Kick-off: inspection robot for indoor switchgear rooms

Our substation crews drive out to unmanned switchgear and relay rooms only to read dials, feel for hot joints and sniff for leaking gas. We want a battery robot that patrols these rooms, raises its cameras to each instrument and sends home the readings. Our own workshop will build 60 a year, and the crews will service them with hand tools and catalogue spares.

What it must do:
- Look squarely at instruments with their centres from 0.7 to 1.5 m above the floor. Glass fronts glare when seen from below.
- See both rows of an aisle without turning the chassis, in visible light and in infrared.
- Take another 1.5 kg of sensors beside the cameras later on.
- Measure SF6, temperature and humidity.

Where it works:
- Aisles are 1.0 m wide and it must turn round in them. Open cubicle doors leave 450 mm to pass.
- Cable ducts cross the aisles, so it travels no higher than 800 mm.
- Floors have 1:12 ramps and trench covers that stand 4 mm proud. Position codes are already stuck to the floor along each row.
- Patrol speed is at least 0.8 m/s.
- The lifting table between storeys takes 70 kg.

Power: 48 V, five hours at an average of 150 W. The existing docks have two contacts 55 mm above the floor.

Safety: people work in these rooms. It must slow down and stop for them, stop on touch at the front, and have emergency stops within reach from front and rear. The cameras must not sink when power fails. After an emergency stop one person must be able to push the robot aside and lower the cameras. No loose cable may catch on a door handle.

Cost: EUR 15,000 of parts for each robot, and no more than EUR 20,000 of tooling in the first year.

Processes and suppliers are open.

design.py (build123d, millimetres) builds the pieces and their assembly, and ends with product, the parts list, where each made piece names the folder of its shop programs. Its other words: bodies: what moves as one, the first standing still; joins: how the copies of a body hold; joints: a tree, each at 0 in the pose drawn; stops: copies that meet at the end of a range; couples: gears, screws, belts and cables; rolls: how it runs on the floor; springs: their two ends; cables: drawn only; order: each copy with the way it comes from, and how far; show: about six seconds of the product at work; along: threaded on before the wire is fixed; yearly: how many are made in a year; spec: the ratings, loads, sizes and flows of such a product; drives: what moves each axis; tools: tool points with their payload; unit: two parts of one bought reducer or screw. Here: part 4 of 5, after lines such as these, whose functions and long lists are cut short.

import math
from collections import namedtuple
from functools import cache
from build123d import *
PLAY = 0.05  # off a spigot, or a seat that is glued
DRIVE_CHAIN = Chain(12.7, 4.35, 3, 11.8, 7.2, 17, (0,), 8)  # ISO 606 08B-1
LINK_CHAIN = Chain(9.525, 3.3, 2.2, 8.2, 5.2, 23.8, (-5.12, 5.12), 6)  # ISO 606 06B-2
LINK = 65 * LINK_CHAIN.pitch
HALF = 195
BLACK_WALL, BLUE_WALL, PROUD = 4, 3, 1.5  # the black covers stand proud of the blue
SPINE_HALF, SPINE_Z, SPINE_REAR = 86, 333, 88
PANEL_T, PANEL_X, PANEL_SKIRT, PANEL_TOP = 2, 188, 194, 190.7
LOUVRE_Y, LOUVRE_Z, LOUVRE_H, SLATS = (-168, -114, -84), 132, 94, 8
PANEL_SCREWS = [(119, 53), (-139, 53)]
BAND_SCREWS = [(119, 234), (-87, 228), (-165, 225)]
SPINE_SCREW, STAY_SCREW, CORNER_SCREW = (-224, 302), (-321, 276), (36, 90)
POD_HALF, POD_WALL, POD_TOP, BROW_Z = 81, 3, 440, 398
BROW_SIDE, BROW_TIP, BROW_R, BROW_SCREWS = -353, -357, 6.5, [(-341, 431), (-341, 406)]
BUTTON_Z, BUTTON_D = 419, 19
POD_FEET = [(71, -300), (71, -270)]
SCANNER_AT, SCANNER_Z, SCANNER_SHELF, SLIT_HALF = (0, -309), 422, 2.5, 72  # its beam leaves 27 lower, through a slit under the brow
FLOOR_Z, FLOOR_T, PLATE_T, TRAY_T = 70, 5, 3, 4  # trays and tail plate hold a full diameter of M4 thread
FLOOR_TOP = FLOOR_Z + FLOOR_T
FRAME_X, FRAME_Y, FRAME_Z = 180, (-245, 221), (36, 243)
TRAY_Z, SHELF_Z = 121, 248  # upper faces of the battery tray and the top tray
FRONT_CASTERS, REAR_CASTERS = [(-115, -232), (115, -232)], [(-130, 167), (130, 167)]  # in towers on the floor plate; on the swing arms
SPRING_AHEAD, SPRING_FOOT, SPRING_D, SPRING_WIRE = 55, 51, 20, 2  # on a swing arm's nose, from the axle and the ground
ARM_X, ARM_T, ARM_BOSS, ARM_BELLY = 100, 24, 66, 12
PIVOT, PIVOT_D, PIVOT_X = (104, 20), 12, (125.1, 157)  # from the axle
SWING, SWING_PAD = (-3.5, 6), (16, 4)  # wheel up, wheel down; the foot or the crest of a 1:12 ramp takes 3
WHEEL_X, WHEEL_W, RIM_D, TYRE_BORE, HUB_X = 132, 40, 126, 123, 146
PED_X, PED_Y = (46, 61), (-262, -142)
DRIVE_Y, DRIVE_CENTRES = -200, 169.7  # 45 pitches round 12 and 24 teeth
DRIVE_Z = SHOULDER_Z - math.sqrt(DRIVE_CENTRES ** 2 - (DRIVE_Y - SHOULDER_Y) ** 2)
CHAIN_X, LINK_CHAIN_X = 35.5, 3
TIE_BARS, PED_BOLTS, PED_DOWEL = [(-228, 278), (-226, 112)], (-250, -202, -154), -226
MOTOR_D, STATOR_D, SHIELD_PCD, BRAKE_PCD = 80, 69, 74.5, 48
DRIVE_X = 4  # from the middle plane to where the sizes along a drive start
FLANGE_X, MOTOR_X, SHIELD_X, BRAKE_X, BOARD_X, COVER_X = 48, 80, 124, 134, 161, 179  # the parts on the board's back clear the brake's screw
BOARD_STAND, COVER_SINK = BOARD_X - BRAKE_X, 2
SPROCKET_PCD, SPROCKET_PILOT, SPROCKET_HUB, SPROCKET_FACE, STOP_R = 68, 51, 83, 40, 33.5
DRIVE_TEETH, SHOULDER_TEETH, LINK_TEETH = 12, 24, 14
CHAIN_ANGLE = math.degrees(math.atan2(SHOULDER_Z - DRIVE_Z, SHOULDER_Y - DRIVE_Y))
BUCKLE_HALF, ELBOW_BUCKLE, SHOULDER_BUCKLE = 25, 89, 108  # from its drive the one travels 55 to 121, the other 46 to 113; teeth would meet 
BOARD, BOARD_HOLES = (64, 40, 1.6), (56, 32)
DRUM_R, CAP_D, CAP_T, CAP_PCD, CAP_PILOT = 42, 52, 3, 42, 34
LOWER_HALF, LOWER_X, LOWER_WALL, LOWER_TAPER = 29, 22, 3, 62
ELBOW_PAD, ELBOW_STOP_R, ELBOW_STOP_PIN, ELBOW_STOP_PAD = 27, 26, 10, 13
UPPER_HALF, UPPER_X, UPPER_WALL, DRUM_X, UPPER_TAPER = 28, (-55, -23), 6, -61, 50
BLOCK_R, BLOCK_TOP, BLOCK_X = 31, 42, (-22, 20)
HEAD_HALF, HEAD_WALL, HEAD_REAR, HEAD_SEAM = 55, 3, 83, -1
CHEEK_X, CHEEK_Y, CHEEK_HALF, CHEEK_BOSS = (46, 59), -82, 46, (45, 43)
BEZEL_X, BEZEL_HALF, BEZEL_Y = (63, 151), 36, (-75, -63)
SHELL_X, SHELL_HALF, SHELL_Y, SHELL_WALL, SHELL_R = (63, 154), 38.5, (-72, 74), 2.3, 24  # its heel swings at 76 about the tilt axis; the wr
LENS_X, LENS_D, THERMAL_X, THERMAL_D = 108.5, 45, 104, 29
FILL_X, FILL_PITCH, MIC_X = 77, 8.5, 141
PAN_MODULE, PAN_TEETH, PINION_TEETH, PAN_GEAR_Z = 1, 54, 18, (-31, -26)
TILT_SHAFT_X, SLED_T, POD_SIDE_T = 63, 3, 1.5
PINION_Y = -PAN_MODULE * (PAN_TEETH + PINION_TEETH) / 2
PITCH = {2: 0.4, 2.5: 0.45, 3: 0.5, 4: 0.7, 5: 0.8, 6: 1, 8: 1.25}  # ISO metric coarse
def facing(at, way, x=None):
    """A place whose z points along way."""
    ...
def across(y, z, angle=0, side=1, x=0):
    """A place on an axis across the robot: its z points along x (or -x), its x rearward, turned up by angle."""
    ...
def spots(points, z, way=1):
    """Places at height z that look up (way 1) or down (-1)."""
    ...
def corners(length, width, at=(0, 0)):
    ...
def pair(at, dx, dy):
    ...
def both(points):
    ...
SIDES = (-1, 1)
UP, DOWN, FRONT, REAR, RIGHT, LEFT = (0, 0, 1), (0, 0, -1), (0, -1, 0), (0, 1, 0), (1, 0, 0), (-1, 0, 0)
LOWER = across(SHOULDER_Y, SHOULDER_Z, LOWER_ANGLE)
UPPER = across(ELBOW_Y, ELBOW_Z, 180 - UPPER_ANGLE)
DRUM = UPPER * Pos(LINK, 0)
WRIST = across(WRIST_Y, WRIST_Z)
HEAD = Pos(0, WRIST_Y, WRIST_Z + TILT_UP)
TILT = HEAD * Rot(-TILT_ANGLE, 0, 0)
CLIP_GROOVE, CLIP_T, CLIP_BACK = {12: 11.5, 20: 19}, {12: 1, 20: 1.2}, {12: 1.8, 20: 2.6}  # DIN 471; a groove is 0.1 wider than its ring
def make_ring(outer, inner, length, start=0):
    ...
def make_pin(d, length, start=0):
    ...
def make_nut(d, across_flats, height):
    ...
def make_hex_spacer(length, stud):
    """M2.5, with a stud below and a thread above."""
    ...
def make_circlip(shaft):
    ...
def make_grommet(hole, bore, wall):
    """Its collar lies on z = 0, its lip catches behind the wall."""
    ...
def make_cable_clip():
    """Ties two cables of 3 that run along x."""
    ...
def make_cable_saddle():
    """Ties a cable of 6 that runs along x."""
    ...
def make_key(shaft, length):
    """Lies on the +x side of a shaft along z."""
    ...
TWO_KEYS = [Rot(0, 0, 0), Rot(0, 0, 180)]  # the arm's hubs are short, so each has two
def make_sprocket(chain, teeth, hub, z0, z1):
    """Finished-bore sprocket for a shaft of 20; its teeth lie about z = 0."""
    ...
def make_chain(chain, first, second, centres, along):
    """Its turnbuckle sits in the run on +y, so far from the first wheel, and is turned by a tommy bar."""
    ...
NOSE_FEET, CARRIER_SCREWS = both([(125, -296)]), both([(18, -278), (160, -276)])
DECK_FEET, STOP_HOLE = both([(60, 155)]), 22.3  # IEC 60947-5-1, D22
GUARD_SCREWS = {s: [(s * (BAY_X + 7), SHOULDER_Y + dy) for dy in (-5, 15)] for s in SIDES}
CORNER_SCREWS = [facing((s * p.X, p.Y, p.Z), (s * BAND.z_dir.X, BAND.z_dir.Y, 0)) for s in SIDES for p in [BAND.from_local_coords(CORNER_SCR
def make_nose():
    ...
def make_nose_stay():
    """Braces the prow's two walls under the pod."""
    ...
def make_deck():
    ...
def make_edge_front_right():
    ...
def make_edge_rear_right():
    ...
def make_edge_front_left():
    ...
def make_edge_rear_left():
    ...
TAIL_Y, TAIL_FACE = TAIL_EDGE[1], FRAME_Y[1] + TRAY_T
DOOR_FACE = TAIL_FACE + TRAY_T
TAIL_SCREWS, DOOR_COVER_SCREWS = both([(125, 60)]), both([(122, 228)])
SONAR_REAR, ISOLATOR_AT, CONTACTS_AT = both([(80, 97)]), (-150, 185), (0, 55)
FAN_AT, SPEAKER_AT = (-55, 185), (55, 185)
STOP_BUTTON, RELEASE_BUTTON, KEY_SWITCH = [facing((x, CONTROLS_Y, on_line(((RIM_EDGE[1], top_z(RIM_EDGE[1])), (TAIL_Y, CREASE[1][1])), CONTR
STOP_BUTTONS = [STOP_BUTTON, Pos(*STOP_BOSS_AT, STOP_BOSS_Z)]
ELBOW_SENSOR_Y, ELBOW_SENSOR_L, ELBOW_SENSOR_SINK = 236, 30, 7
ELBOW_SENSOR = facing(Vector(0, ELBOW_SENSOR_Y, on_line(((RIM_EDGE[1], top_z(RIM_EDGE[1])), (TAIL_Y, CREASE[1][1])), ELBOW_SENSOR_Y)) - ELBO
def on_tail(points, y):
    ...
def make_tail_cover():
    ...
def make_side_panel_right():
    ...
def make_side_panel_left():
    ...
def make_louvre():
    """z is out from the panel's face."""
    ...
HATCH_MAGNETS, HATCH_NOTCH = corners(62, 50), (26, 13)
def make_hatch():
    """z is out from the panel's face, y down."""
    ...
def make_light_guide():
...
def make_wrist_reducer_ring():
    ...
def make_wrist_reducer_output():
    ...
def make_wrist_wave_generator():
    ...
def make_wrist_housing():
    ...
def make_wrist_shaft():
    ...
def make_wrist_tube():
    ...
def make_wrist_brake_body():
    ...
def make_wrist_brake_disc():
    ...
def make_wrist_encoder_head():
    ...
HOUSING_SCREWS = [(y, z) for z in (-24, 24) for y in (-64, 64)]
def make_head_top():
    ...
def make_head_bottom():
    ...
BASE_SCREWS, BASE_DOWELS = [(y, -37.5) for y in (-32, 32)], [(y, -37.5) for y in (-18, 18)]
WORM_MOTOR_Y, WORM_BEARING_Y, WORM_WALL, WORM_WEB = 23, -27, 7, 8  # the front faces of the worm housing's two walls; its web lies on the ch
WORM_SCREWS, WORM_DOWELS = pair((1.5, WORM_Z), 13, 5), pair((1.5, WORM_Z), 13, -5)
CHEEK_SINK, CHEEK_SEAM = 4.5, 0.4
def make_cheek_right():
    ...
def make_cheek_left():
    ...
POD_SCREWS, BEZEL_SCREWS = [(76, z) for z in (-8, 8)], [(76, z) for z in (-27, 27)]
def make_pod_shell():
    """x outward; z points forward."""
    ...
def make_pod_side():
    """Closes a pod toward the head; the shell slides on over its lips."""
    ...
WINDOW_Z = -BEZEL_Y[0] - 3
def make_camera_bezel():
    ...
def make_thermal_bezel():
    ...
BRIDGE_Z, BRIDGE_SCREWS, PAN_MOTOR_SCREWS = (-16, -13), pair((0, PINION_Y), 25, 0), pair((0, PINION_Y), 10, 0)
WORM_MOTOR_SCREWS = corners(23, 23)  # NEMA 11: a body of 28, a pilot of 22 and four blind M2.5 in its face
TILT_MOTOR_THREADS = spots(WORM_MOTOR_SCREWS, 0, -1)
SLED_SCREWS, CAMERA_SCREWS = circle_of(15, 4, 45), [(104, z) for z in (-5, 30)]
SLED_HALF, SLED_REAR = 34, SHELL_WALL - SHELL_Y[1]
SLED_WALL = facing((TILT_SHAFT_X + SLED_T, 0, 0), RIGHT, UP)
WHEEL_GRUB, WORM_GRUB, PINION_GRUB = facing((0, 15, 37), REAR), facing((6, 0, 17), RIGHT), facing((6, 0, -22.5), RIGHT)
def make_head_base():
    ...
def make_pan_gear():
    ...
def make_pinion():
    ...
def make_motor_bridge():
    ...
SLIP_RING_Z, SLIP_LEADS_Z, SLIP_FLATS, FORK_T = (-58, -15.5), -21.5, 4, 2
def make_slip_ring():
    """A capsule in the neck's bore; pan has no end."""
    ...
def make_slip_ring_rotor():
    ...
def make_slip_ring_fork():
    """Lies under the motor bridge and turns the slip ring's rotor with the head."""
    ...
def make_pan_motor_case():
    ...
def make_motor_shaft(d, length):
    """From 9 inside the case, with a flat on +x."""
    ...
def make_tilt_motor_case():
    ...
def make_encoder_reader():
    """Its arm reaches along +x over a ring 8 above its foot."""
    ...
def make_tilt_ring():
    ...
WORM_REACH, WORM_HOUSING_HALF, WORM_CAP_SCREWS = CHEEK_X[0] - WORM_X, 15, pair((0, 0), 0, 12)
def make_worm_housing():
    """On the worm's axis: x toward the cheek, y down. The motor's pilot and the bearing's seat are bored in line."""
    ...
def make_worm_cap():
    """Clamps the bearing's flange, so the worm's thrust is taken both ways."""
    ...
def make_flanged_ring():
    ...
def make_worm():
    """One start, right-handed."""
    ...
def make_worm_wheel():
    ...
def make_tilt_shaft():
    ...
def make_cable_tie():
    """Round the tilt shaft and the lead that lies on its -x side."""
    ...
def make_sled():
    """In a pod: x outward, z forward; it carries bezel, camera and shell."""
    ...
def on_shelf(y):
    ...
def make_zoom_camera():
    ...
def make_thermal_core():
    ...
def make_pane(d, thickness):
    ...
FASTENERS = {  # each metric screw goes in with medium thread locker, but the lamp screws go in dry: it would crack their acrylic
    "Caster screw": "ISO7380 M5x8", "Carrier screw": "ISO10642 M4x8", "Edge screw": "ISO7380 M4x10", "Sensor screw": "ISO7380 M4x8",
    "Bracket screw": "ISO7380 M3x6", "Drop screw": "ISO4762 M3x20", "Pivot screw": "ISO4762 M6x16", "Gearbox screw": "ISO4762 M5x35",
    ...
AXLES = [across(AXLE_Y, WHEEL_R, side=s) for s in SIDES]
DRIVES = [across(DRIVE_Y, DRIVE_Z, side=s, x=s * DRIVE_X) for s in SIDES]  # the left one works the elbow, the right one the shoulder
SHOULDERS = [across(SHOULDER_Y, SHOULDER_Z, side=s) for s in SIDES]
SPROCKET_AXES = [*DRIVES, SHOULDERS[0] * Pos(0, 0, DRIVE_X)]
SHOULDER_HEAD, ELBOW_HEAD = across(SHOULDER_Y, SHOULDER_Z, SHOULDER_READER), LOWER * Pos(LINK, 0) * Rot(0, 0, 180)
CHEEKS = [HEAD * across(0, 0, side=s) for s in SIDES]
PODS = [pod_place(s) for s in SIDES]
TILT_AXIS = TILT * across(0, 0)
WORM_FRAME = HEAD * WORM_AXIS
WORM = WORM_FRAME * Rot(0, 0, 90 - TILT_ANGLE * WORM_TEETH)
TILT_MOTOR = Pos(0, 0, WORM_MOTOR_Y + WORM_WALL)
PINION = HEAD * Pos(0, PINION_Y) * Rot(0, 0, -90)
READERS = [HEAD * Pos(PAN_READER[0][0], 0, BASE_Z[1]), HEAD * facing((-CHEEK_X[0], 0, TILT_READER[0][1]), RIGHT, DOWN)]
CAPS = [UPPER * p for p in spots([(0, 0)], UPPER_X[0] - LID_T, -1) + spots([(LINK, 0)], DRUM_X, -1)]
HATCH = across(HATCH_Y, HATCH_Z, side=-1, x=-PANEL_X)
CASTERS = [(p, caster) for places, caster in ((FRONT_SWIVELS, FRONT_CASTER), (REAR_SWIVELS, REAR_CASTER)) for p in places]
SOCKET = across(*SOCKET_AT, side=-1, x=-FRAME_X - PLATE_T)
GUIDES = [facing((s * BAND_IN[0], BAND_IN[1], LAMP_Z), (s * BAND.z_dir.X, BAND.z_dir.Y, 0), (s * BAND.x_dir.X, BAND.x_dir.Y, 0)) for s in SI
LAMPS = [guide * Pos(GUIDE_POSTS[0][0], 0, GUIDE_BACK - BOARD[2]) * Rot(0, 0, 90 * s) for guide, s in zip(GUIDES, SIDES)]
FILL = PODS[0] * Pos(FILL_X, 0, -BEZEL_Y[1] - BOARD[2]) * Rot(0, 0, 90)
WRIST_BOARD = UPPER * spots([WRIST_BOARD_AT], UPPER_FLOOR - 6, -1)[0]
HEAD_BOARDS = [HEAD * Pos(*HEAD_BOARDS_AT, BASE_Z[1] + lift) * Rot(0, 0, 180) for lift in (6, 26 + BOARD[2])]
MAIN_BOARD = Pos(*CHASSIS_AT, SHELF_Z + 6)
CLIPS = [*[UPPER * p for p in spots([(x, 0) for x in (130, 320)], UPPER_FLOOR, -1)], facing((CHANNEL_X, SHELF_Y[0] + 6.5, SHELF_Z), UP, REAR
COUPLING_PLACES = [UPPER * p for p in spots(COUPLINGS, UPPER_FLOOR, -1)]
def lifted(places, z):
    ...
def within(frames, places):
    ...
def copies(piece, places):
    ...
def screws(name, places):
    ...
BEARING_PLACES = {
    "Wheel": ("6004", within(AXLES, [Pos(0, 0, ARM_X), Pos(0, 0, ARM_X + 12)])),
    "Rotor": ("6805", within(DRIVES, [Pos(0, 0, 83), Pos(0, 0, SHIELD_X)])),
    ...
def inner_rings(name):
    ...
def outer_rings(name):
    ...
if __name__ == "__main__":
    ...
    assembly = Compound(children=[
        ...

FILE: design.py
        *copies(make_axle(), AXLES),  # Axle
        *copies(make_circlip(20), lifted(AXLES, AXLE_GROOVE[0] + PLAY) + [UPPER * Pos(0, 0, z + PLAY) for z, _ in ELBOW_GROOVES]),  # Circlip 20
        *copies(make_key(14, AXLE_KEY[0]), lifted(AXLES, AXLE_KEY[1])),  # Axle key
        *copies(make_gearmotor_case(), AXLES),  # Wheel gearmotor
        *copies(make_gearmotor_output(), AXLES),  # Wheel gearmotor output
        *screws("Gearbox screw", within(AXLES, spots(GEARBOX_SCREWS, ARM_FACE + 2))),  # Gearbox screw
        *copies(make_rim(), AXLES),  # Rim
        *copies(make_tyre(), AXLES),  # Tyre
        *screws("Wheel screw", within(AXLES, spots(WHEEL_SCREWS, HUB_X + 8))),  # Wheel screw
        *copies(make_caster_shelf(), [Pos(*at, FLOOR_Z) * Rot(0, 0, turn) for at, turn in zip(REAR_CASTERS, (180, 0))]),  # Caster shelf
        *screws("Shelf screw", spots(both(SHELF_FOOT), FLOOR_Z, -1)),  # Shelf screw
        *copies(make_pane(*SWING_PAD), spots(SWING_PADS, FLOOR_TOP)),  # Swing pad
        *copies(make_spring_guide(), spots(SPRINGS, SPRING_FOOT) + spots(SPRINGS, SPRING_TOP, -1)),  # Spring guide
        *copies(make_wheel_spring(), spots(SPRINGS, SPRING_FOOT)),  # Wheel spring

        across(0, 0) * make_pedestal_left(),  # Pedestal left-1
        across(0, 0) * make_pedestal_right(),  # Pedestal right-1
        *copies(make_tie_bar(), [across(*p) for p in TIE_BARS]),  # Tie bar
        *screws("Tie screw", flange_screws(TIE_BARS, PED_X[1])),  # Tie screw
        *copies(make_pin(6, 16), spots(PEDESTAL_DOWELS, FLOOR_Z)),  # Pedestal dowel
        *screws("Pedestal screw", spots(PEDESTAL_SCREWS, FLOOR_Z, -1)),  # Pedestal screw
        *copies(make_reducer_ring(), DRIVES),  # Reducer ring
        *copies(make_reducer_output(), DRIVES),  # Reducer output
        *copies(make_wave_generator(), DRIVES),  # Wave generator
        *screws("Reducer screw", within(DRIVES, spots(REDUCER_SCREWS, MOTOR_X + 6))),  # Reducer screw
        *copies(make_motor_housing(), DRIVES),  # Motor housing
        *copies(make_ring(STATOR_D, 42.6, 30), lifted(DRIVES, 92)),  # Stator
        *copies(make_ring(42, 30, 20), lifted(DRIVES, 97)),  # Rotor
        *copies(make_rotor_shaft(), DRIVES),  # Rotor shaft
        *screws("Wave screw", within(DRIVES, spots(WAVE_SCREWS, 60, -1))),  # Wave screw
        *inner_rings("Rotor"),  # Rotor bearing inner
        *outer_rings("Rotor"),  # Rotor bearing outer
        *copies(make_ring(36.6, 31, 0.7), lifted(DRIVES, SHIELD_X + 7)),  # Wave washer
        *copies(make_end_shield(), DRIVES),  # End shield
        *screws("Shield screw", within(DRIVES, spots(SHIELD_SCREWS, BRAKE_X))),  # Shield screw
        *copies(make_brake_body(), DRIVES),  # Brake
        *copies(make_brake_disc(), DRIVES),  # Brake disc
        *copies(make_ring(30, 20, 5.5), lifted(DRIVES, ENCODER_X - ENCODER_GAP - 5.5)),  # Rotor encoder ring
        *copies(make_output_shaft(), DRIVES),  # Output shaft
        *screws("Output screw", within(DRIVES, spots(OUTPUT_SCREWS, SPROCKET_X[1] + 3, -1))),  # Output screw
        *copies(make_encoder_tube(), lifted(DRIVES, 45)),  # Encoder tube
        *inner_rings("Tube"),  # Tube bearing inner
        *outer_rings("Tube"),  # Tube bearing outer
        *copies(make_ring(16, 8 + PLAY, 1.6), lifted(DRIVES, ENCODER_X - ENCODER_GAP - 1.6)),  # Output encoder ring
        *copies(make_encoder_head(), DRIVES),  # Encoder head
        *screws("Brake screw", within(DRIVES, spots(BRAKE_SCREWS, ENCODER_X + 1.5))),  # Brake screw
        *copies(make_hex_spacer(BOARD_STAND, 4), within(DRIVES, spots(corners(*BOARD_HOLES), BRAKE_X))),  # Spacer 27
        *copies(make_servo_board(), [*lifted(DRIVES, BOARD_X), WRIST_BOARD, *HEAD_BOARDS]),  # Servo board
        *copies(make_drive_cover(), DRIVES),  # Drive cover
        *screws("Drive cover screw", within(DRIVES, spots(corners(*BOARD_HOLES), COVER_X - COVER_SINK))),  # Drive cover screw
        *copies(make_key(20, DRIVE_KEY[0]), within(lifted(SPROCKET_AXES, DRIVE_KEY[1]), TWO_KEYS)),  # Drive key
        *copies(make_sprocket(DRIVE_CHAIN, DRIVE_TEETH, DRIVE_HUB, *DRIVE_HUB_X), lifted(DRIVES, CHAIN_X - DRIVE_X)),  # Drive sprocket
        SHOULDERS[1] * make_stop_sprocket(),  # Stop sprocket-1
        STOP_FRAME * make_stop_block(),  # Stop block-1
        *copies(make_pin(6, 20), lifted(on_stop_block(STOP_BLOCK_DOWELS), -24)),  # Stop block dowel
        *screws("Stop block screw", lifted(on_stop_block(STOP_BLOCK_SCREWS), -STOP_BLOCK_SINK)),  # Stop block screw
        *copies(make_ring(26, 6.6, 2), lifted(DRIVES, SPROCKET_X[0] - 2)),  # End washer
        *screws("End screw", within(DRIVES, spots([(0, 0)], SPROCKET_X[0] - 2, -1))),  # End screw
        across(DRIVE_Y, DRIVE_Z, CHAIN_ANGLE, x=-CHAIN_X) * make_chain(DRIVE_CHAIN, DRIVE_TEETH, DRIVE_TEETH, DRIVE_CENTRES, ELBOW_BUCKLE),  # Elbow drive chain-1
        across(DRIVE_Y, DRIVE_Z, CHAIN_ANGLE, x=CHAIN_X) * make_chain(DRIVE_CHAIN, DRIVE_TEETH, SHOULDER_TEETH, DRIVE_CENTRES, SHOULDER_BUCKLE),  # Shoulder chain-1
        *inner_rings("Pedestal"),  # Pedestal bearing inner
        *outer_rings("Pedestal"),  # Pedestal bearing outer
        SHOULDER_HEAD * make_joint_encoder_head(21, 31, SPROCKET_FACE + 2 + ENCODER_GAP, PED_X[0]),  # Shoulder encoder head-1

        LOWER * make_lower_link(),  # Lower link-1
        LOWER * make_lower_cover(),  # Lower cover-1
        *screws("Lower cover screw", within([LOWER], LOWER_LID_SCREWS)),  # Lower cover screw
        *inner_rings("Link"),  # Link bearing inner
        *outer_rings("Link"),  # Link bearing outer
        *inner_rings("Elbow"),  # Elbow bearing inner
        *outer_rings("Elbow"),  # Elbow bearing outer
        *inner_rings("Cover"),  # Cover bearing inner
        *outer_rings("Cover"),  # Cover bearing outer
        SHOULDERS[1] * make_shoulder_shaft(),  # Shoulder shaft-1
        UPPER * make_elbow_shaft(),  # Elbow shaft-1
        *copies(make_key(20, LINK_KEY[0]), within(lifted([SHOULDERS[1], UPPER], LINK_KEY[1]), TWO_KEYS)),  # Link key
        *copies(make_sprocket(LINK_CHAIN, LINK_TEETH, 31, -13, 13), lifted([SHOULDERS[1], UPPER], LINK_CHAIN_X)),  # Link sprocket
        LOWER * Pos(0, 0, LINK_CHAIN_X) * make_chain(LINK_CHAIN, LINK_TEETH, LINK_TEETH, LINK, TURNBUCKLE_AT),  # Link chain-1
        LOWER * Pos(0, 0, LIP_TOP) * make_divider(),  # Divider-1
        LOWER * Pos(0, 0, LOWER_X) * make_window_lid(),  # Window lid-1
        *screws("Window screw", within([LOWER], spots(WINDOW_SCREWS, LOWER_X + 2))),  # Window screw
        *copies(make_cable_clip(), CLIPS),  # Cable clip
        *copies(make_short_spacer(), lifted([UPPER, SHOULDERS[1]], UPPER_X[1])),  # Short spacer
        *copies(make_long_spacer(), [SHOULDERS[1] * Pos(0, 0, z) for z in (BEARING_FACE, PED_X[0] - SPACER)]),  # Long spacer
        UPPER * Pos(0, 0, ELBOW_PAD + 0.5) * make_ring(30, 20, 3),  # Elbow encoder ring-1
        ELBOW_HEAD * make_joint_encoder_head(15 + ENCODER_GAP, 22, ELBOW_PAD, ELBOW_PAD + 4),  # Elbow encoder head-1
        LOWER * Pos(*ELBOW_STOP, -LOWER_X - ELBOW_STOP_DEPTH) * make_pin(ELBOW_STOP_PIN, ELBOW_STOP_DEPTH + ELBOW_STOP_SEAT),  # Elbow stop pin-1
        LOWER * Pos(*ELBOW_STOP, -LOWER_X - ELBOW_STOP_DEPTH) * make_ring(ELBOW_STOP_PAD, ELBOW_STOP_PIN - 0.3, ELBOW_STOP_DEPTH),  # Elbow stop pad-1
        LOWER * make_shoulder_sprocket(),  # Shoulder sprocket-1
        *screws("Sprocket screw", within([LOWER], spots(SHOULDER_SCREWS, SPROCKET_FACE - SPROCKET_SINK))),  # Sprocket screw
        LOWER * Pos(0, 0, SPROCKET_FACE) * make_ring(50, 42, 2),  # Shoulder encoder ring-1
        LOWER * Pos(*STOP_AT) * make_stop_stud(),  # Stop stud-1
        LOWER * Pos(*STOP_AT, PED_X[0] - 0.5) * make_ring(STOP_PAD, 9.7, 9),  # Stop pad-1
        LOWER * make_cable_cap(),  # Cable cap-1
        LOWER * LOWER_TAIL * make_notch_grommet(),  # Link grommet-1
        LOWER * Pos(CABLE_OUT, 0, ELBOW_PAD) * make_grommet(16, 13, ELBOW_PAD - LOWER_X + 4),  # Elbow grommet-1

        *copies(make_key(20, ELBOW_KEY[0]), within(lifted([UPPER], ELBOW_KEY[1]), TWO_KEYS)),  # Elbow key
        UPPER * make_upper_link(),  # Upper link-1
        UPPER * make_upper_cover(),  # Upper cover-1
        *copies(make_joint_cap(), CAPS),  # Joint cap
        *screws("Cap screw", within(CAPS, spots(CAP_SCREWS, CAP_T - 2)) + within([UPPER], spots(UPPER_LID_SCREWS, UPPER_X[0] - 1, -1))),  # Cap screw
        *screws("Lid screw", within([LOWER], spots(CABLE_CAP_SCREWS, ELBOW_PAD + 2)) + within([WRIST], spots(BLOCK_LID_SCREWS, BLOCK_X[1] + 2))),  # Lid screw
        *copies(make_coupling(8.5), COUPLING_PLACES[:2]),  # Power coupling
        COUPLING_PLACES[2] * make_coupling(6),  # Data coupling-1
        UPPER * make_well_lid(),  # Well lid-1
        *screws("Well screw", within([UPPER], spots(DRUM_SCREWS, DRUM_X + 6, -1))),  # Well screw
        DRUM * make_wrist_housing(),  # Wrist housing-1
        *inner_rings("Wrist"),  # Wrist bearing inner
        *outer_rings("Wrist"),  # Wrist bearing outer
        DRUM * make_wrist_stator(),  # Wrist stator-1
        DRUM * Pos(0, 0, -44) * make_ring(30, 15, 8),  # Wrist rotor-1
        DRUM * make_wrist_shaft(),  # Wrist shaft-1
        DRUM * make_wrist_brake_body(),  # Wrist brake-1
        DRUM * make_wrist_brake_disc(),  # Wrist brake disc-1
        *screws("Wrist brake screw", within([DRUM], spots(WRIST_BRAKE_SCREWS, WRIST_BRAKE_Z[0] + 2, -1))),  # Wrist brake screw
        DRUM * Pos(0, 0, -54) * make_ring(24, 15, 1.6),  # Wrist encoder ring-1
        DRUM * Rot(0, 0, 90) * make_wrist_encoder_head(),  # Wrist encoder head-1
        DRUM * make_wrist_reducer_ring(),  # Wrist reducer ring-1
        WRIST * make_wrist_reducer_output(),  # Wrist reducer output-1
        DRUM * make_wrist_wave_generator(),  # Wrist wave generator-1
        WRIST * Pos(0, 0, -54) * make_wrist_tube(),  # Wrist tube-1
        *screws("Wrist screw", within([DRUM], spots(WRIST_SCREWS, UPPER_X[1] - 3))),  # Wrist screw
        WRIST * make_wrist_block(),  # Wrist block-1
        *screws("Block screw", within([WRIST], spots(WRIST_OUT_SCREWS, 6))),  # Block screw
        WRIST * make_block_lid(),  # Block lid-1
        *screws("Neck screw", lifted([WRIST * NECK_SCREW], -6)),  # Neck screw
        *screws("Block plug", [WRIST * BLOCK_PLUG]),  # Block plug
        *screws("Neck set screw", lifted([WRIST * NECK_GRUB], -0.01)),  # Neck set screw
        *copies(make_hex_spacer(6, 3), within(lifted([WRIST_BOARD, HEAD_BOARDS[0]], -6), spots(corners(*BOARD_HOLES), 0)) + within([MAIN_BOARD], spots(corners(*CHASSIS_HOLES), -6))),  # Spacer 6
        *screws("Board screw", within([WRIST_BOARD, HEAD_BOARDS[1]], spots(corners(*BOARD_HOLES), BOARD[2])) + within([MAIN_BOARD], spots(corners(*CHASSIS_HOLES), BOARD[2]))),  # Board screw

        HEAD * make_neck(),  # Neck-1
        HEAD * make_head_base(),  # Head base-1
        *inner_rings("Pan"),  # Pan bearing inner
        *outer_rings("Pan"),  # Pan bearing outer
        HEAD * make_pan_gear(),  # Pan gear-1
        HEAD * make_slip_ring(),  # Slip ring-1
        HEAD * make_slip_ring_rotor(),  # Slip ring rotor-1
        HEAD * Pos(0, 0, BRIDGE_Z[0] - FORK_T) * make_slip_ring_fork(),  # Slip ring fork-1
        *screws("Gear screw", within([HEAD], spots(GEAR_SCREWS, PAN_GEAR_Z[1]))),  # Gear screw
        HEAD * Pos(0, 0, PAN_GEAR_Z[1]) * make_ring(42, 32, 2),  # Pan encoder ring-1
        *copies(make_encoder_reader(), READERS),  # Encoder reader
        *screws("Reader screw", within(READERS, spots(pair((0, 0), 0, 6), 12))),  # Reader screw
        HEAD * make_motor_bridge(),  # Motor bridge-1
        HEAD * Pos(0, PINION_Y, BRIDGE_Z[1]) * make_pan_motor_case(),  # Pan gearmotor-1
        PINION * Pos(0, 0, BRIDGE_Z[1]) * make_motor_shaft(6, 17),  # Pan gearmotor shaft-1
        *screws("Pan motor screw", within([HEAD], spots(PAN_MOTOR_SCREWS, BRIDGE_Z[0] - FORK_T, -1))),  # Pan motor screw
        PINION * make_pinion(),  # Pinion-1
        *screws("Hub set screw", [PINION * PINION_GRUB * Pos(0, 0, 0.5), WORM * WORM_GRUB]),  # Hub set screw
        *screws("Bridge screw", within([HEAD], spots(BRIDGE_SCREWS, BRIDGE_Z[1]))),  # Bridge screw
        *copies(make_hex_spacer(20, 5), within(HEAD_BOARDS[:1], spots(corners(*BOARD_HOLES), BOARD[2]))),  # Spacer 20
        CHEEKS[1] * make_cheek_left(),  # Cheek left-1
        CHEEKS[1] * make_cheek_right(),  # Cheek right-1
        *screws("Cheek screw", within([HEAD], flange_screws(BASE_SCREWS, CHEEK_X[1] - CHEEK_SINK)) + within(CHEEKS[1:], spots(WORM_SCREWS, CHEEK_X[1] - CHEEK_SINK))),  # Cheek screw
        *copies(make_pin(4, 20), within([HEAD], flange_screws(BASE_DOWELS, CHEEK_X[1] - 20.5)) + within(CHEEKS[1:], spots(WORM_DOWELS, CHEEK_X[1] - 20.5))),  # Cheek dowel
        *inner_rings("Tilt"),  # Tilt bearing inner
        *outer_rings("Tilt"),  # Tilt bearing outer

        *copies(make_ring(28, 20, 4), lifted(CHEEKS, HEAD_HALF)),  # Tilt seal
        TILT_AXIS * make_tilt_shaft(),  # Tilt shaft-1
        TILT_AXIS * Pos(0, 0, -CHEEK_X[0]) * make_tilt_ring(),  # Tilt encoder ring-1
        TILT_AXIS * make_cable_tie(),  # Cable tie-1
        TILT_AXIS * make_worm_wheel(),  # Worm wheel-1
        *screws("Wheel set screw", [TILT_AXIS * WHEEL_GRUB]),  # Wheel set screw
        WORM_FRAME * make_worm_housing(),  # Worm housing-1
        WORM_FRAME * Pos(0, 0, WORM_BEARING_Y - 2) * make_worm_cap(),  # Worm cap-1
        *screws("Worm cap screw", within([WORM_FRAME], spots(WORM_CAP_SCREWS, WORM_BEARING_Y - 2, -1))),  # Worm cap screw
        WORM_FRAME * TILT_MOTOR * make_tilt_motor_case(),  # Tilt motor-1
        WORM * TILT_MOTOR * make_motor_shaft(5, 17),  # Tilt motor shaft-1
        *screws("Tilt motor screw", within([WORM_FRAME], spots(WORM_MOTOR_SCREWS, WORM_MOTOR_Y, -1))),  # Tilt motor screw
        WORM * make_worm(),  # Worm-1
        *inner_rings("Worm"),  # Worm bearing inner
        *copies(make_flanged_ring(), BEARING_PLACES["Worm"][1]),  # Worm bearing outer
        WORM * Pos(0, 0, WORM_BEARING_Y - 0.8) * make_ring(8, 2.7, 0.8),  # Worm washer-1
        *screws("Worm screw", within([WORM], spots([(0, 0)], WORM_BEARING_Y - 0.8, -1))),  # Worm screw
        HEAD * make_head_bottom(),  # Head bottom-1
        HEAD * make_head_top(),  # Head top-1
        *copies(make_ring(4, 3, 4, -4), within([HEAD], flange_screws(HOUSING_SCREWS, HEAD_HALF))),  # Housing insert
        *screws("Housing screw", within([HEAD], flange_screws(HOUSING_SCREWS, CHEEK_X[1]))),  # Housing screw
        *copies(make_sled(), PODS),  # Sled
        *copies(make_pod_side(), PODS),  # Pod side
        *copies(make_grommet(9, 7.6, SLED_T), within(PODS, [SLED_WALL])),  # Sled grommet
        *screws("Sled screw", within([TILT * across(0, 0, side=s) for s in SIDES], spots(SLED_SCREWS, TILT_SHAFT_X + SLED_T))),  # Sled screw
        PODS[0] * make_camera_bezel(),  # Camera bezel-1
        PODS[1] * make_thermal_bezel(),  # Thermal bezel-1
        *screws("Bezel screw", within(PODS, spots(BEZEL_SCREWS, -BEZEL_Y[1] - SLED_T, -1))),  # Bezel screw
        PODS[0] * Pos(LENS_X, 0, WINDOW_Z - 2) * make_pane(LENS_D + 1.8, 2),  # Camera window-1
        PODS[1] * Pos(THERMAL_X, 0, WINDOW_Z - 2) * make_pane(THERMAL_D + 2.8, 2),  # Thermal window-1
        *copies(make_pane(6.9, 3), within(PODS[:1], spots([(FILL_X, k * FILL_PITCH) for k in (-1, 0, 1)], WINDOW_Z - 1))),  # Fill lens
        PODS[0] * Pos(MIC_X, 0, WINDOW_Z - 5) * make_pane(9.9, 5),  # Microphone-1
        FILL * make_fill_board(),  # Fill board-1
        *screws("Lid screw", within([FILL], spots(FILL_HOLES, 0, -1))),  # Lid screw
        PODS[0] * make_zoom_camera(),  # Zoom camera-1
        PODS[1] * make_thermal_core(),  # Thermal core-1
        *copies(make_pod_shell(), PODS),  # Pod shell
        *screws("Pod screw", within(PODS, on_shelf(SLED_HALF) + spots(POD_SCREWS, -SHELL_Y[1], -1))),  # Pod screw

        Pos() * make_battery_tray(),  # Battery tray-1
        *copies(make_grommet(14, 10, TRAY_T), TRAY_WAYS),  # Tray grommet
        *copies(make_cable_saddle(), SADDLES),  # Cable saddle
        *copies(make_grommet(20, 17, FLOOR_T), spots(FLOOR_WAYS, FLOOR_TOP)),  # Floor grommet
        Pos() * make_top_tray(),  # Top tray-1
        *screws("Tray screw", flange_screws(TRAY_SCREWS, FRAME_X + PLATE_T) + flange_screws(SHELF_SCREWS, FRAME_X + PLATE_T)),  # Tray screw
        *copies(make_shim(), SHIMS),  # Tray shim
        *screws("Brace screw", lifted(BRACE_SCREWS, TRAY_T)),  # Brace screw
        Pos(0, 0, TRAY_Z) * make_battery(),  # Battery-1
        *screws("Battery screw", spots(BATTERY_SCREWS, TRAY_Z + EAR_T)),  # Battery screw
        *copies(make_battery_stud(), spots(BATTERY_STUDS, TRAY_Z)),  # Battery stud
        facing((0, DOOR_FACE, 0), FRONT, RIGHT) * make_battery_door(),  # Battery door-1
        *screws("Door screw", on_tail(DOOR_SCREWS, DOOR_FACE)),  # Door screw
        UNITS["Wheel drive"][3] * make_unit("Wheel drive", 14),  # Wheel drive-1
        UNITS["Converter"][3] * make_unit("Converter"),  # Converter-1
        *copies(make_unit("Contactor"), [UNITS["Contactor"][3], UNITS["Second contactor"][3]]),  # Contactor
        UNITS["Shunt regulator"][3] * make_unit("Shunt regulator"),  # Shunt regulator-1
        UNITS["Safety relay"][3] * make_unit("Safety relay"),  # Safety relay-1
        UNITS["Fuse holder"][3] * make_unit("Fuse holder"),  # Fuse holder-1
        UNITS["Fuse block"][3] * make_unit("Fuse block"),  # Fuse block-1
        UNITS["Computer"][3] * make_unit("Computer", 16),  # Computer-1
        UNITS["Network switch"][3] * make_unit("Network switch"),  # Network switch-1
        UNITS["Air sensor"][3] * make_air_sensor(),  # Air sensor-1
        UNITS["Sensor hub"][3] * make_unit("Sensor hub"),  # Sensor hub-1
        *screws("Unit screw", UNIT_SCREWS),  # Unit screw
        MAIN_BOARD * make_chassis_board(),  # Chassis board-1
        on_tail([FAN_AT], DOOR_FACE)[0] * make_fan(),  # Fan-1
        on_tail([SPEAKER_AT], DOOR_FACE)[0] * make_speaker(),  # Speaker-1
        on_tail([CONTACTS_AT], TAIL_FACE)[0] * make_charging_contacts(),  # Charging contacts-1
        *screws("Tail unit screw", on_tail(FAN_SCREWS + SPEAKER_SCREWS, DOOR_FACE + 15) + on_tail(CONTACT_SCREWS, TAIL_FACE + 15)),  # Tail unit screw
        on_tail([ISOLATOR_AT], FRAME_Y[1])[0] * make_isolator(),  # Isolator-1
        SOCKET * make_panel_part(16, 18, 21, 16, 2.2),  # Charging socket-1
        SOCKET * Pos(0, 0, -PLATE_T - 4) * make_nut(16, 20, 4),  # Socket nut-1

        Pos() * make_deck(),  # Deck-1
        Pos() * make_nose(),  # Nose-1
        across(*STAY_SCREW) * make_nose_stay(),  # Nose stay-1
        *screws("Stay screw", flange_screws([STAY_SCREW], SPINE_HALF - 1)),  # Stay screw
        Pos() * make_front_pod(),  # Front pod-1
        Pos() * make_brow(),  # Brow-1
        *copies(make_ring(4, 3, 4, -4), within(FRONT_DROPS, spots(DROP_HOLES, 0, -1))),  # Brow insert
        BUTTON * make_panel_part(BUTTON_D, BUTTON_L, 22, 18, 3),  # Front button-1
        RELEASE_BUTTON * make_panel_part(BUTTON_D, BUTTON_L, 22, 16, 2),  # Release button-1
        KEY_SWITCH * make_key_switch(),  # Key switch-1
        ELBOW_SENSOR * make_panel_part(12, ELBOW_SENSOR_L, 16, 14, 2.5),  # Elbow sensor-1
        *copies(make_nut(BUTTON_D, 22, 3), lifted([BUTTON, RELEASE_BUTTON, KEY_SWITCH], -7)),  # Button nut
        Pos(*SCANNER_AT, SCANNER_Z) * make_scanner(),  # Laser scanner-1
        *screws("Scanner screw", spots(SCANNER_SCREWS, SCANNER_Z + SCANNER_SHELF)),  # Scanner screw
        *screws("Brow screw", flange_screws(BROW_SCREWS, POD_HALF)),  # Brow screw
        Pos() * make_chain_guard_left(),  # Chain guard left-1
        Pos() * make_chain_guard_right(),  # Chain guard right-1
        *screws("Tapping screw", spots(both(POD_FEET), SPINE_Z - BLUE_WALL, -1) + spots(NOSE_FEET, FLOOR_TOP, -1) + spots(GUARD_SCREWS[-1] + GUARD_SCREWS[1], SPINE_Z + 2) + lifted(CORNER_SCREWS, -0.5)),  # Tapping screw
        *screws("Spine screw", flange_screws([SPINE_SCREW], SPINE_HALF - 1)),  # Spine screw
        Pos() * make_side_panel_left(),  # Side panel left-1
        Pos() * make_side_panel_right(),  # Side panel right-1
        *copies(make_louvre(), flange_screws([(0, LOUVRE_Z)], PANEL_X)),  # Louvre
        *screws("Panel screw", flange_screws(PANEL_SCREWS, PANEL_SKIRT)),  # Panel screw
        HATCH * make_hatch(),  # Hatch-1
        *copies(make_pane(6, 3), within([HATCH], spots(HATCH_MAGNETS, FRAME_X + PLATE_T - PANEL_X))),  # Hatch magnet
        Pos() * make_edge_front_left(),  # Edge front left-1
        Pos() * make_edge_front_right(),  # Edge front right-1
        Pos() * make_edge_rear_left(),  # Edge rear left-1
        Pos() * make_edge_rear_right(),  # Edge rear right-1
        *copies(make_light_guide(), GUIDES),  # Light guide
        *copies(make_lamp_board(), LAMPS),  # Lamp board
        *screws("Lamp screw", within(LAMPS, spots(LAMP_HOLES, 0, -1))),  # Lamp screw
        *screws("Band screw", flange_screws(BAND_SCREWS, HALF - 3)),  # Band screw
        Pos() * make_tail_cover(),  # Tail cover-1
        *copies(make_stop_button(), STOP_BUTTONS),  # Stop button
        *copies(make_nut(22, 25, 4), lifted(STOP_BUTTONS, -BLACK_WALL - 4)),  # Stop nut
        *screws("Cover screw", spots(DECK_FEET, SHELF_Z + 4) + on_tail(TAIL_SCREWS, TAIL_FACE + 4) + on_tail(DOOR_COVER_SCREWS, DOOR_FACE + 4)),  # Cover screw
    ])


# ================================================================ the product
BLUE, GLOSS, SATIN = "#3f96d2 paint", "#0a0a0c paint", "#1c1c1e paint"
ALUMINIUM, SHEET_ALUMINIUM, MILD, C45, ALLOY = "aluminium 6061-T6", "aluminium 5052-H32", "mild steel S235", "steel C45", "alloy steel 42CrMo4"
HANDS = ("left", "right")
DRIVE_NAMES = ("elbow", "shoulder")


def made(material, finish, *names):
    return {name: {"folder": name.lower().replace(" ", "_"), "material": material, "finish": finish} for name in names}


def bought(what, material, finish, grams, **more):
    """grams: for each part of the unit."""
    return {name: {"bought": what, "material": material, "finish": finish, "grams": g, **more} for name, g in grams.items()}


def threads(places, d, depth, pitch=None, male=False):
    return [{"male": male, "d": d, "pitch": pitch or PITCH[d], "from": tuple(p.position), "to": tuple((p * Pos(0, 0, -depth)).position)} for p in places]


def unit(name, what, grams, finish="black plastic", material="ABS", **more):
    return bought(what, material, finish, {name: grams}, **more)


def panel_nut(name, d, pitch, height, grams):
    return unit(name, f"panel nut M{d}x{pitch}", grams, "chrome", "brass C360", threads=threads([Pos(0, 0, height)], d, height, pitch))


def hex_spacer(length, stud):
    both_ends = threads([Pos()], 2.5, stud, male=True) + threads([Pos(0, 0, length)], 2.5, 5)
    return unit(f"Spacer {length}", f"hexagon spacer M2.5x{length}, male and female", length / 7, "brass", "brass C360", threads=both_ends)


def run(name, first, last):
    return [f"{name}-{n}" for n in range(first, last + 1)]


def share(name, count, k=0):
    """The copies of the kth of several like sets."""
    return run(name, k * count + 1, (k + 1) * count)


def one(names, k=0):
    return [f"{name}-{k + 1}" for name in names.split(", ")]


def rings(name, k):
    return one(f"{name} bearing inner, {name} bearing outer", k)


def put(copies_, way=None, travel=40):
    names = one(copies_) if isinstance(copies_, str) and copies_[0] != "@" else [copies_] if isinstance(copies_, str) else copies_
    return {"put": names, "from": tuple(way), "travel": travel} if way else {"put": names}


def guided(names, *path):
    return {"put": [names] if isinstance(names, str) else names, "path": path}


def in_place(name, how="wound"):
    return {"put": [name], "in_place": how}


def group(name, *steps):
    return {"group": name, "steps": list(steps)}


def axis_of(place, way=UP):
    return tuple((place * Pos(*way)).position - place.position)


def hinge(name, on, moves, place, axis, span=None, **more):
    return {"name": name, "type": "hinge", "on": on, "moves": moves, "at": tuple(place.position), "axis": axis, **({"range": span} if span else {}), **more}


def pairs(kind, *links):
    return [[a, b, kind] for firsts, seconds in links for a in firsts for b in seconds]


def each(kind, firsts, seconds):
    return [[a, b, kind] for a, b in zip(firsts, seconds)]


ARM_REDUCER, WRIST_REDUCER = "strain wave reducer unit size 25, 100:1, 87 N m, with crossed roller bearing and lip seal", "strain wave reducer unit size 14, 100:1, 10 N m, hollow, with crossed roller bearing"
WHEEL_MOTOR = "servo gearmotor 48 V 200 W, right-angle planetary gearbox 20:1, hollow output, with 24 V brake and encoder"
PAN_MOTOR, TILT_SERVO = "brushless servo motor 48 V 25 W with planetary gearbox 50:1, 1.2 N m, and Hall sensors", "brushless servo motor NEMA 11, 48 V 25 W, 0.08 N m, with Hall sensors"
FRONT_CASTOR = "swivel castor 75 mm, 75 kg, ball bearing wheel, 100 high, plate 60 x 60"
CHAIN, SLIP_RING = "roller chain ISO 606 {}, {} pitches long with its M{} turnbuckle", "capsule slip ring 14 x 33, four rings 60 V 2 A, and Ethernet with power"

PIECES = {
    **made(MILD, "dark grey paint", "Floor plate", "Side plate", "Tail plate"),
    **made(MILD, GLOSS, "Bumper carrier", "Bumper rail"),
    **made(MILD, "zinc steel", "Battery tray", "Sonar bracket", "Bearing retainer", "Sled", "Caster shelf", "Slip ring fork", "Worm cap"),
    **made(SHEET_ALUMINIUM, "aluminium", "Top tray", "Battery door", "Divider"),
    **made(SHEET_ALUMINIUM, BLUE, "Side panel left", "Side panel right"),
    **made(SHEET_ALUMINIUM, SATIN, "Well lid", "Block lid", "Window lid"),
    **made(ALUMINIUM, "aluminium", "Swing arm", "Pivot block", "Rim", "Tie bar", "Motor housing", "End shield", "Short spacer", "Long spacer", "Wrist housing",
           "Head base", "Motor bridge", "Worm housing"),
    **made(ALUMINIUM, SATIN, "Pedestal left", "Pedestal right", "Lower link", "Lower cover", "Upper link", "Upper cover", "Joint cap", "Wrist block", "Neck"),
    **made(ALUMINIUM, BLUE, "Cheek left", "Cheek right", "Camera bezel", "Thermal bezel"),
    **made(C45, "steel", "Pivot pin", "Axle", "Rotor shaft", "Output shaft", "Wrist shaft", "Tilt shaft", "Shoulder sprocket", "Pan gear", "Pinion", "Worm"),
    **made(ALLOY, "steel", "Shoulder shaft", "Elbow shaft", "Stop stud"),  # from hardened and tempered bar
    **made("stainless steel 304", "stainless steel", "Encoder tube", "Wrist tube"),
    **made("phosphor bronze", "bronze", "Worm wheel"),
    **made("PA12", BLUE, "Nose", "Deck", "Front pod", "Brow", "Louvre", "Hatch", "Chain guard left", "Chain guard right"),
    **made("PA12", GLOSS, "Edge front left", "Edge front right", "Edge rear left", "Edge rear right", "Tail cover", "Head top", "Head bottom", "Pod shell"),
    **made("PA12", "black plastic", "Drive cover", "Cable cap", "Pod side"),
    **made("acrylic", "#35e070 plastic", "Light guide"),
    **made("FR4", "green plastic", "Servo board", "Chassis board", "Lamp board", "Fill board"),
    **made(MILD, "dark grey paint", "Caster tower"), **made(C45, "steel", "Stop sprocket", "Stop block"), **made(ALUMINIUM, "aluminium", "Nose stay"), **made("spring steel", "zinc steel", "Wheel spring"),

    **{name: {"bought": kind} for name, kind in FASTENERS.items()},
    **{name: {"bought": FASTENERS[name], "finish": "blackened steel"} for name in ("Cap screw", "Lid screw", "Well screw", "Neck screw", "Block plug", "Band screw", "Window screw")},
    **{f"{name} bearing {ring}": {"bought": f"BEARING {number}"} for name, (number, _) in BEARING_PLACES.items() for ring in ("inner", "outer")},
    **bought("ball bearing 6904-2RS, 20 x 37 x 9", "bearing steel 100Cr6", "steel", {"Cover bearing inner": 12, "Cover bearing outer": 25}),
    **bought("ball bearing 6904-ZZ, 20 x 37 x 9", "bearing steel 100Cr6", "steel", {"Elbow bearing inner": 12, "Elbow bearing outer": 25}),
    **bought("flanged ball bearing F625-ZZ, 5 x 16 x 5", "bearing steel 100Cr6", "steel", {"Worm bearing inner": 1.5, "Worm bearing outer": 4}),
    **bought("ball bearing 6806-2RS, 30 x 42 x 7", "bearing steel 100Cr6", "steel", {"Pan bearing inner": 9, "Pan bearing outer": 17}),
    **bought("ball bearing MR128-ZZ, 8 x 12 x 3.5", "bearing steel 100Cr6", "steel", {"Tube bearing inner": 0.4, "Tube bearing outer": 0.6}),
    "Panel standoff": {"bought": "STANDOFF M4x12"}, "Cheek dowel": {"bought": "ISO2338 4x20"}, **unit("Elbow stop pin", "hardened dowel pin DIN 6325 10 m6 x 16", 10, "steel", "bearing steel 100Cr6"),
    "Pedestal dowel": {"bought": "ISO2338 6x16"}, "Housing insert": {"bought": "INSERT M3x4"}, "Hatch magnet": {"bought": "MAGNET 6x3"},
    "Stop block dowel": {"bought": "ISO2338 6x20"}, "Brow insert": {"bought": "INSERT M3x4"},
    **hex_spacer(BOARD_STAND, 4), **hex_spacer(20, 5), **hex_spacer(6, 3),
    **panel_nut("Sensor nut", 12, 1, 4, 4), **panel_nut("Socket nut", 16, 1, 4, 4), **panel_nut("Button nut", BUTTON_D, 1, 3, 3), **panel_nut("Stop nut", 22, 1.5, 4, 5),
    **{k: v for name, d, grams in (("Pivot circlip", PIVOT_D, 0.45), ("Circlip 20", 20, 1.25)) for k, v in unit(name, f"circlip DIN 471 {d}x{CLIP_T[d]}", grams, "blackened steel", "spring steel", flexible=True).items()},
    **unit("Wave washer", "bearing preload wave washer 37 x 31, 120 N", 1, "steel", "spring steel", flexible=True),
    **unit("Worm washer", "shaft end washer 8 x 2.7 x 0.8", 0.3, "zinc steel", MILD), **unit("End washer", "shaft end washer 26 x 6.6 x 2", 8, "zinc steel", MILD),
    **unit("Axle key", "parallel key DIN 6885 A 5x5x25", 5, "steel", C45), **unit("Link key", "parallel key DIN 6885 A 6x6x22", 6, "steel", C45),
    **unit("Drive key", "parallel key DIN 6885 A 6x6x16", 4, "steel", C45), **unit("Elbow key", "parallel key DIN 6885 A 6x6x18", 5, "steel", C45),
    **{k: v for name, hole in (("Floor grommet", 20), ("Tray grommet", 14), ("Sled grommet", 9), ("Elbow grommet", 16)) for k, v in unit(name, f"slit cable grommet for a hole of {hole}", 0.5, "black rubber", "rubber EPDM").items()},
    **unit("Link grommet", "slit cable grommet for a notch of 13 x 8", 0.6, "black rubber", "rubber EPDM"), **unit("Cable tie", "cable tie 2.5 mm", 0.2, material="PA6"),
    **bought(SLIP_RING, "ABS", "black plastic", {"Slip ring": 12, "Slip ring rotor": 2}),
    **unit("Power coupling", "round plug and socket 8.5 mm, four poles 60 V 3 A, in a stick-on holder", 6), **unit("Data coupling", "round plug and socket M5, four poles, shielded, in a stick-on holder", 4),
    **unit("Battery stud", "shoulder screw M4, shoulder 6 x 3", 2.5, "steel", C45, threads=threads([Pos()], 4, 4, male=True)),
    **unit("Cable clip", "self-adhesive cable tie mount 10 x 10, with tie", 0.4, material="PA6"), **unit("Cable saddle", "self-adhesive cable tie mount 20 x 10, with tie", 0.8, material="PA6"),
    **unit("Tray shim", "slotted shim for M4, 1 thick, chosen from 0.5 to 1.5 to suit the frame", 2.5, "stainless steel", "stainless steel 304"),
    **unit("Spring guide", "spring guide pin 15 x 8, with stud M4", 10, "zinc steel", MILD, threads=threads([Pos()], 4, 4, male=True)),
    **unit("Pivot bush", "flanged plain bush 12 x 14 x 12", 5, "bronze", "sintered bronze"),
    **unit("Swing pad", "self-adhesive polyurethane buffer 16 x 4", 1, "black rubber", "TPU"), **unit("Elbow stop pad", "polyurethane buffer sleeve 13 x 6, tight on 10", 0.4, "black rubber", "TPU"),
    **unit("Stop pad", "polyurethane buffer sleeve 14 x 9, tight on 10", 1, "black rubber", "TPU"), **unit("Tilt seal", "shaft seal 20 x 28 x 4", 2, "black rubber", "rubber NBR"),
    **unit("Tyre", "press-on polyurethane tyre 150 x 40, for a rim of 126", 250, "dark grey rubber", "TPU"),
    **bought(FRONT_CASTOR, MILD, "zinc steel", {"Front caster plate": 110, "Front caster fork": 120}), **unit("Front caster wheel", FRONT_CASTOR, 90, "dark grey plastic", "PA6"),
    **bought("swivel castor 50 mm, 40 kg, plate 56 x 56", MILD, "zinc steel", {"Caster plate": 95, "Caster fork": 65}),
    **unit("Caster wheel", "swivel castor 50 mm, 40 kg, plate 56 x 56", 35, "dark grey plastic", "PA6"),
    **unit("Drive sprocket", "sprocket 08B-1, 12 teeth, bore 20 with two keyways", 135, "steel", C45), **unit("Link sprocket", "sprocket 06B-2, 14 teeth, bore 20 with two keyways", 125, "steel", C45),
    **unit("Shoulder chain", CHAIN.format("08B-1, 17.8 kN", 45, 8), 400, "steel", C45), **unit("Elbow drive chain", CHAIN.format("08B-1, 17.8 kN", 39, 8), 350, "steel", C45),
    **unit("Link chain", CHAIN.format("06B-2, 16.9 kN", 144, 6), 1060, "steel", C45),

    **unit("Wheel gearmotor", WHEEL_MOTOR, 2500, "dark grey paint", ALUMINIUM, threads=threads(spots(GEARBOX_SCREWS, ARM_X), 5, 12)),
    **unit("Wheel gearmotor output", WHEEL_MOTOR, 150, "steel", C45),
    **bought(ARM_REDUCER, ALLOY, "steel", {"Reducer ring": 780, "Wave generator": 160}),
    **unit("Reducer output", ARM_REDUCER, 510, "steel", ALLOY, threads=threads(spots(OUTPUT_SCREWS, FLANGE_X, -1), 4, 8)),
    **bought("frameless motor 69 x 30, 48 V 1.25 N m 3.5 A, slow winding, with thermistor", "electrical steel M270-35A", "copper", {"Stator": 390, "Rotor": 95}),
    **bought("spring-applied brake 56 mm, 24 V 7 W 0.8 N m", C45, "blackened steel", {"Brake": 170, "Brake disc": 35}),
    **unit("Rotor encoder ring", "magnetic encoder ring 30 x 20, with hub", 12, "dark grey plastic", "stainless steel 430"),
    **unit("Output encoder ring", "magnetic encoder ring 16 x 8", 2, "dark grey plastic", "stainless steel 430"),
    **unit("Encoder head", "dual absolute magnetic encoder read head, 3.3 V 0.3 W, BiSS", 12, "green plastic", "FR4"),
    **unit("Shoulder encoder ring", "magnetic encoder ring 50 x 42", 9, "dark grey plastic", "stainless steel 430"), **unit("Shoulder encoder head", "absolute magnetic encoder read head, axial, 3.3 V 0.2 W", 2, "green plastic", "FR4"),
    **unit("Elbow encoder ring", "magnetic encoder ring 30 x 20, radial", 7, "dark grey plastic", "stainless steel 430"), **unit("Elbow encoder head", "absolute magnetic encoder read head, radial, 3.3 V 0.2 W", 2, "green plastic", "FR4"),
    **bought(WRIST_REDUCER, ALLOY, "steel", {"Wrist reducer ring": 260, "Wrist wave generator": 50}),
    **unit("Wrist reducer output", WRIST_REDUCER, 170, "steel", ALLOY, threads=threads(spots(WRIST_OUT_SCREWS, 0), 3, 8)),
    **bought("frameless motor 50 x 10, 48 V 0.2 N m 2 A, with thermistor", "electrical steel M270-35A", "copper", {"Wrist stator": 65, "Wrist rotor": 25}),
    **bought("spring-applied flat brake 60 mm, 24 V 4 W 0.3 N m", C45, "blackened steel", {"Wrist brake": 80, "Wrist brake disc": 15}),
    **unit("Wrist encoder ring", "magnetic encoder ring 24 x 15", 3, "dark grey plastic", "stainless steel 430"),
    **unit("Wrist encoder head", "multiturn magnetic encoder read head, 3.3 V 0.2 W", 2, "green plastic", "FR4"),
    **unit("Pan gearmotor", PAN_MOTOR, 170, "steel", C45, threads=threads(spots(pair((0, 0), 10, 0), 0, -1), 3, 6)), **unit("Pan gearmotor shaft", PAN_MOTOR, 6, "steel", C45),
    **unit("Tilt motor", TILT_SERVO, 180, "black paint", C45, threads=threads(TILT_MOTOR_THREADS, 2.5, 4)), **unit("Tilt motor shaft", TILT_SERVO, 4, "steel", C45),
    **unit("Pan encoder ring", "magnetic encoder ring 42 x 32", 8, "dark grey plastic", "stainless steel 430"),
    **unit("Tilt encoder ring", "magnetic encoder ring 36 x 20, with hub", 15, "dark grey plastic", ALUMINIUM),
    **unit("Encoder reader", "absolute magnetic encoder read head, 3.3 V 0.2 W", 4),

    **unit("Battery", "battery pack LiFePO4 48 V 20 Ah 40 A, with protection board, thermistor, coulomb counter on isolated CAN and a fused charge port", 9500, "#2a4f8f plastic"),
    **unit("Fuse holder", "fuse holder with blade fuse 58 V 30 A", 30), **unit("Contactor", "DC contactor 60 V 50 A, coil 24 V 3 W with suppressor, and a mirror contact", 210, "grey plastic"),
    **unit("Fuse block", "distribution block with blade fuses 58 V 3 A, 3 A and 2 A, and signal terminals", 45),
    **unit("Shunt regulator", "shunt regulator with soft start, 48 V 30 A, clamps at 57 V, 300 J", 180, "aluminium", ALUMINIUM),
    **unit("Isolator", "battery isolator switch 60 V 50 A", 90, "red plastic", threads=threads(spots([(0, -19), (0, 19)], 0), 4, 8)),
    **unit("Converter", "DC-DC converter 48 V to 24 V 8 A", 260, "aluminium", ALUMINIUM), **unit("Safety relay", "two-channel safety relay 24 V 2 W, with three inputs, monitored reset and feedback loop", 190, "yellow plastic"),
    **unit("Wheel drive", "two-channel servo drive 48 V 2 x 15 A, CAN, with safe torque off, a self-resetting safe stop input and brake outputs", 520, "aluminium", ALUMINIUM),
    **unit("Computer", "fanless embedded computer 24 V 25 W, CAN, Ethernet and audio", 950, "dark grey paint", ALUMINIUM),
    **unit("Network switch", "Ethernet switch with WLAN and power over Ethernet, 24 V 4 W", 230, "dark grey paint", ALUMINIUM),
    **unit("Air sensor", "SF6, ozone, temperature and humidity sensor 24 V 1 W, with intake filter", 80, "white plastic"),
    **unit("Sensor hub", "sensor hub, 12 ports, 24 V 1 W, CAN, with fields switched by direction and speed, and a two-channel stop output", 70),
    **unit("Laser scanner", "laser scanner 38 mm, 12 m, 5 V 1.5 W", 50, threads=threads(spots(SCANNER_THREADS, 0), 2.5, 7)), **unit("Code reader", "floor code reader camera with ring light, 24 V 3 W", 110),
    **unit("Elbow sensor", "ultrasonic sensor M12, short, for flush mounting, beam of 20 degrees, 24 V 0.5 W", 10, threads=threads([Pos()], 12, ELBOW_SENSOR_L, 1, True)),
    **unit("Ultrasonic sensor", "ultrasonic sensor M12, 24 V 0.5 W", 20, threads=threads([Pos()], 12, 16, 1, True)), **unit("Drop sensor", "optical time-of-flight drop sensor, 1 m, 10 ms, 24 V 0.4 W", 10),
    **unit("Safety edge", "safety edge 31 mm, 24 V, four-wire, with end caps and mounting channel", 330, "#2b2b2d rubber", "rubber EPDM", threads=threads(on_rail(RAIL_R - 0.1), 4, 9)),
    **unit("Fan", "fan 60 x 15, 24 V 2 W", 35), **unit("Speaker", "loudspeaker 8 ohm 3 W", 60),
    **unit("Charging contacts", "docking contact block 60 V 10 A", 70, "brass"),
    **unit("Charging socket", "charging socket GX16, 60 V 7 A", 14, "chrome", "zinc", threads=threads([Pos()], 16, 18, 1, True)),
    **unit("Front button", "push button switch 19 mm, 24 V, lit, two make contacts", 16, "#e8e8f0 plastic", "stainless steel 304", threads=threads([Pos()], BUTTON_D, BUTTON_L, 1, True)),
    **unit("Release button", "push button switch 19 mm, 24 V 2 A, momentary", 14, "yellow plastic", "stainless steel 304", threads=threads([Pos()], BUTTON_D, BUTTON_L, 1, True)),
    **unit("Key switch", "key switch 19 mm, 24 V 2 A, spring return", 22, "chrome", "zinc", threads=threads([Pos()], BUTTON_D, KEY_SWITCH_L, 1, True)),
    **unit("Stop button", "emergency stop button switch 22 mm, 24 V, two break contacts", 35, "red plastic", threads=threads([Pos()], 22, 26, 1.5, True)),
    **unit("Zoom camera", "zoom block camera 1080p 30x, power over Ethernet 48 V 4 W, two ports, lamp output and microphone input", 270, threads=threads(on_shelf(SLED_HALF - SLED_T), 3, 6)),
    **unit("Thermal core", "thermal camera core 640 x 512 with lens, power over Ethernet 48 V 2 W", 140, threads=threads(on_shelf(SLED_HALF - SLED_T), 3, 6)),
    **unit("Camera window", "glass window 46.8 x 2, coated", 9, "clear", "glass"), **unit("Thermal window", "germanium window 31.8 x 2", 8, "#14201c plastic", "glass"),
    **unit("Fill lens", "LED lens 7 x 3", 0.2, "#d8d8c8 plastic", "acrylic"), **unit("Microphone", "electret microphone capsule 10 x 5, 5 V", 1)}


# ---------------------------------------------------------------- what moves as one
def running_gear(k):
    return {
        f"{HANDS[k]} swing arm": one("Swing arm, Pivot pin, Pivot circlip, Bearing retainer, Wheel gearmotor, Caster shelf, Caster plate, Spring guide", k) + share("Wheel bearing outer", 2, k) + share("Gearbox screw", 4, k)
        + share("Shelf screw", 2, k) + share("Caster screw", 4, 2 + k),
        f"{HANDS[k]} wheel": one("Axle, Circlip 20, Axle key, Wheel gearmotor output, Rim, Tyre", k) + share("Wheel bearing inner", 2, k) + share("Wheel screw", 4, k)}


def caster_copy(part, k):
    return f"{('Front caster', 'Caster')[k // 2]} {part}-{k % 2 + 1}"


def drive_bodies(k):
    return {
        f"{DRIVE_NAMES[k]} output": one("Reducer output, Output shaft, Encoder tube, Tube bearing inner, Output encoder ring, Drive sprocket, End washer, End screw", k) + share("Drive key", 2, k) + share("Output screw", 8, k),
        f"{DRIVE_NAMES[k]} rotor": one("Wave generator, Rotor, Rotor shaft, Brake disc, Rotor encoder ring, Tube bearing outer", k) + share("Wave screw", 4, k) + share("Rotor bearing inner", 2, k)}


BODIES = {
    "chassis": ["Floor plate-1"], **running_gear(0), **running_gear(1), **drive_bodies(0), **drive_bodies(1),
    **{f"caster {part} {k + 1}": [caster_copy(part, k)] for k in range(len(CASTERS)) for part in ("fork", "wheel")},
    "lower link": one("Lower link, Lower cover, Divider, Link chain, Shoulder sprocket, Shoulder encoder ring, Stop stud, Stop pad, Cable cap, Link grommet, Elbow grommet, Window lid, Link bearing outer, Elbow bearing outer")
    + one("Elbow encoder head, Elbow stop pin, Elbow stop pad") + share("Window screw", 2) + share("Lower cover screw", 8) + share("Cover bearing outer", 2) + share("Sprocket screw", 5) + share("Lid screw", 4),
    "shoulder shaft": one("Shoulder shaft, Link sprocket, Stop sprocket, Link bearing inner, Cover bearing inner") + one("Short spacer", 1) + share("Long spacer", 2)
    + share("Link key", 2) + share("Drive key", 2, 2) + share("Pedestal bearing inner", 2),

    "upper link": one("Upper link, Upper cover, Elbow shaft, Well lid, Wrist housing, Wrist bearing outer, Wrist stator, Wrist brake, Wrist encoder head, Wrist reducer ring")
    + one("Short spacer, Elbow bearing inner, Elbow encoder ring, Data coupling") + share("Power coupling", 2) + share("Elbow key", 2) + share("Link key", 2, 1) + share("Cable clip", 2)
    + one("Link sprocket, Cover bearing inner", 1) + run("Circlip 20", 3, 4) + one("Servo board", 2) + share("Joint cap", 2) + share("Cap screw", 32)
    + share("Well screw", 2) + share("Wrist brake screw", 4) + share("Wrist screw", 6) + share("Spacer 6", 4) + share("Board screw", 4),
    "wrist rotor": one("Wrist shaft, Wrist rotor, Wrist bearing inner, Wrist brake disc, Wrist encoder ring, Wrist wave generator"),
    "wrist block": one("Wrist block, Wrist reducer output, Wrist tube, Block lid, Neck, Neck screw, Block plug, Neck set screw, Pan gear, Pan encoder ring, Slip ring")
    + share("Block screw", 4) + share("Lid screw", 4, 1) + share("Pan bearing inner", 2) + share("Gear screw", 4),
    "head": one("Head base, Motor bridge, Pan gearmotor, Cheek left, Cheek right, Worm housing, Worm cap, Tilt motor, Worm bearing outer, Head bottom, Head top, Slip ring rotor, Slip ring fork")
    + [c for name in ("Pan bearing outer", "Encoder reader", "Pan motor screw", "Bridge screw", "Tilt bearing outer", "Tilt seal", "Worm cap screw") for c in share(name, 2)]
    + [c for name in ("Reader screw", "Spacer 20", "Tilt motor screw") for c in share(name, 4)] + share("Cheek screw", 6) + share("Cheek dowel", 6)
    + share("Spacer 6", 4, 1) + share("Board screw", 4, 1) + run("Servo board", 4, 5) + share("Housing insert", 8) + share("Housing screw", 8),
    "pinion": one("Pinion, Pan gearmotor shaft, Hub set screw"),
    "worm": one("Worm, Tilt motor shaft, Worm bearing inner, Worm washer, Worm screw") + ["Hub set screw-2"],
    "pods": one("Tilt shaft, Tilt encoder ring, Cable tie, Worm wheel, Wheel set screw, Camera bezel, Thermal bezel, Camera window, Thermal window, Microphone, Fill board, Zoom camera, Thermal core")
    + share("Tilt bearing inner", 2) + share("Sled", 2) + share("Pod side", 2) + share("Sled grommet", 2) + share("Pod shell", 2) + share("Sled screw", 8) + share("Bezel screw", 4) + share("Fill lens", 3) + run("Lid screw", 9, 10) + share("Pod screw", 8)}


def seated(name, k, shaft, housing):
    inner, outer = rings(name, k)
    return [[inner, shaft, "press"], [outer, housing, "press"]]
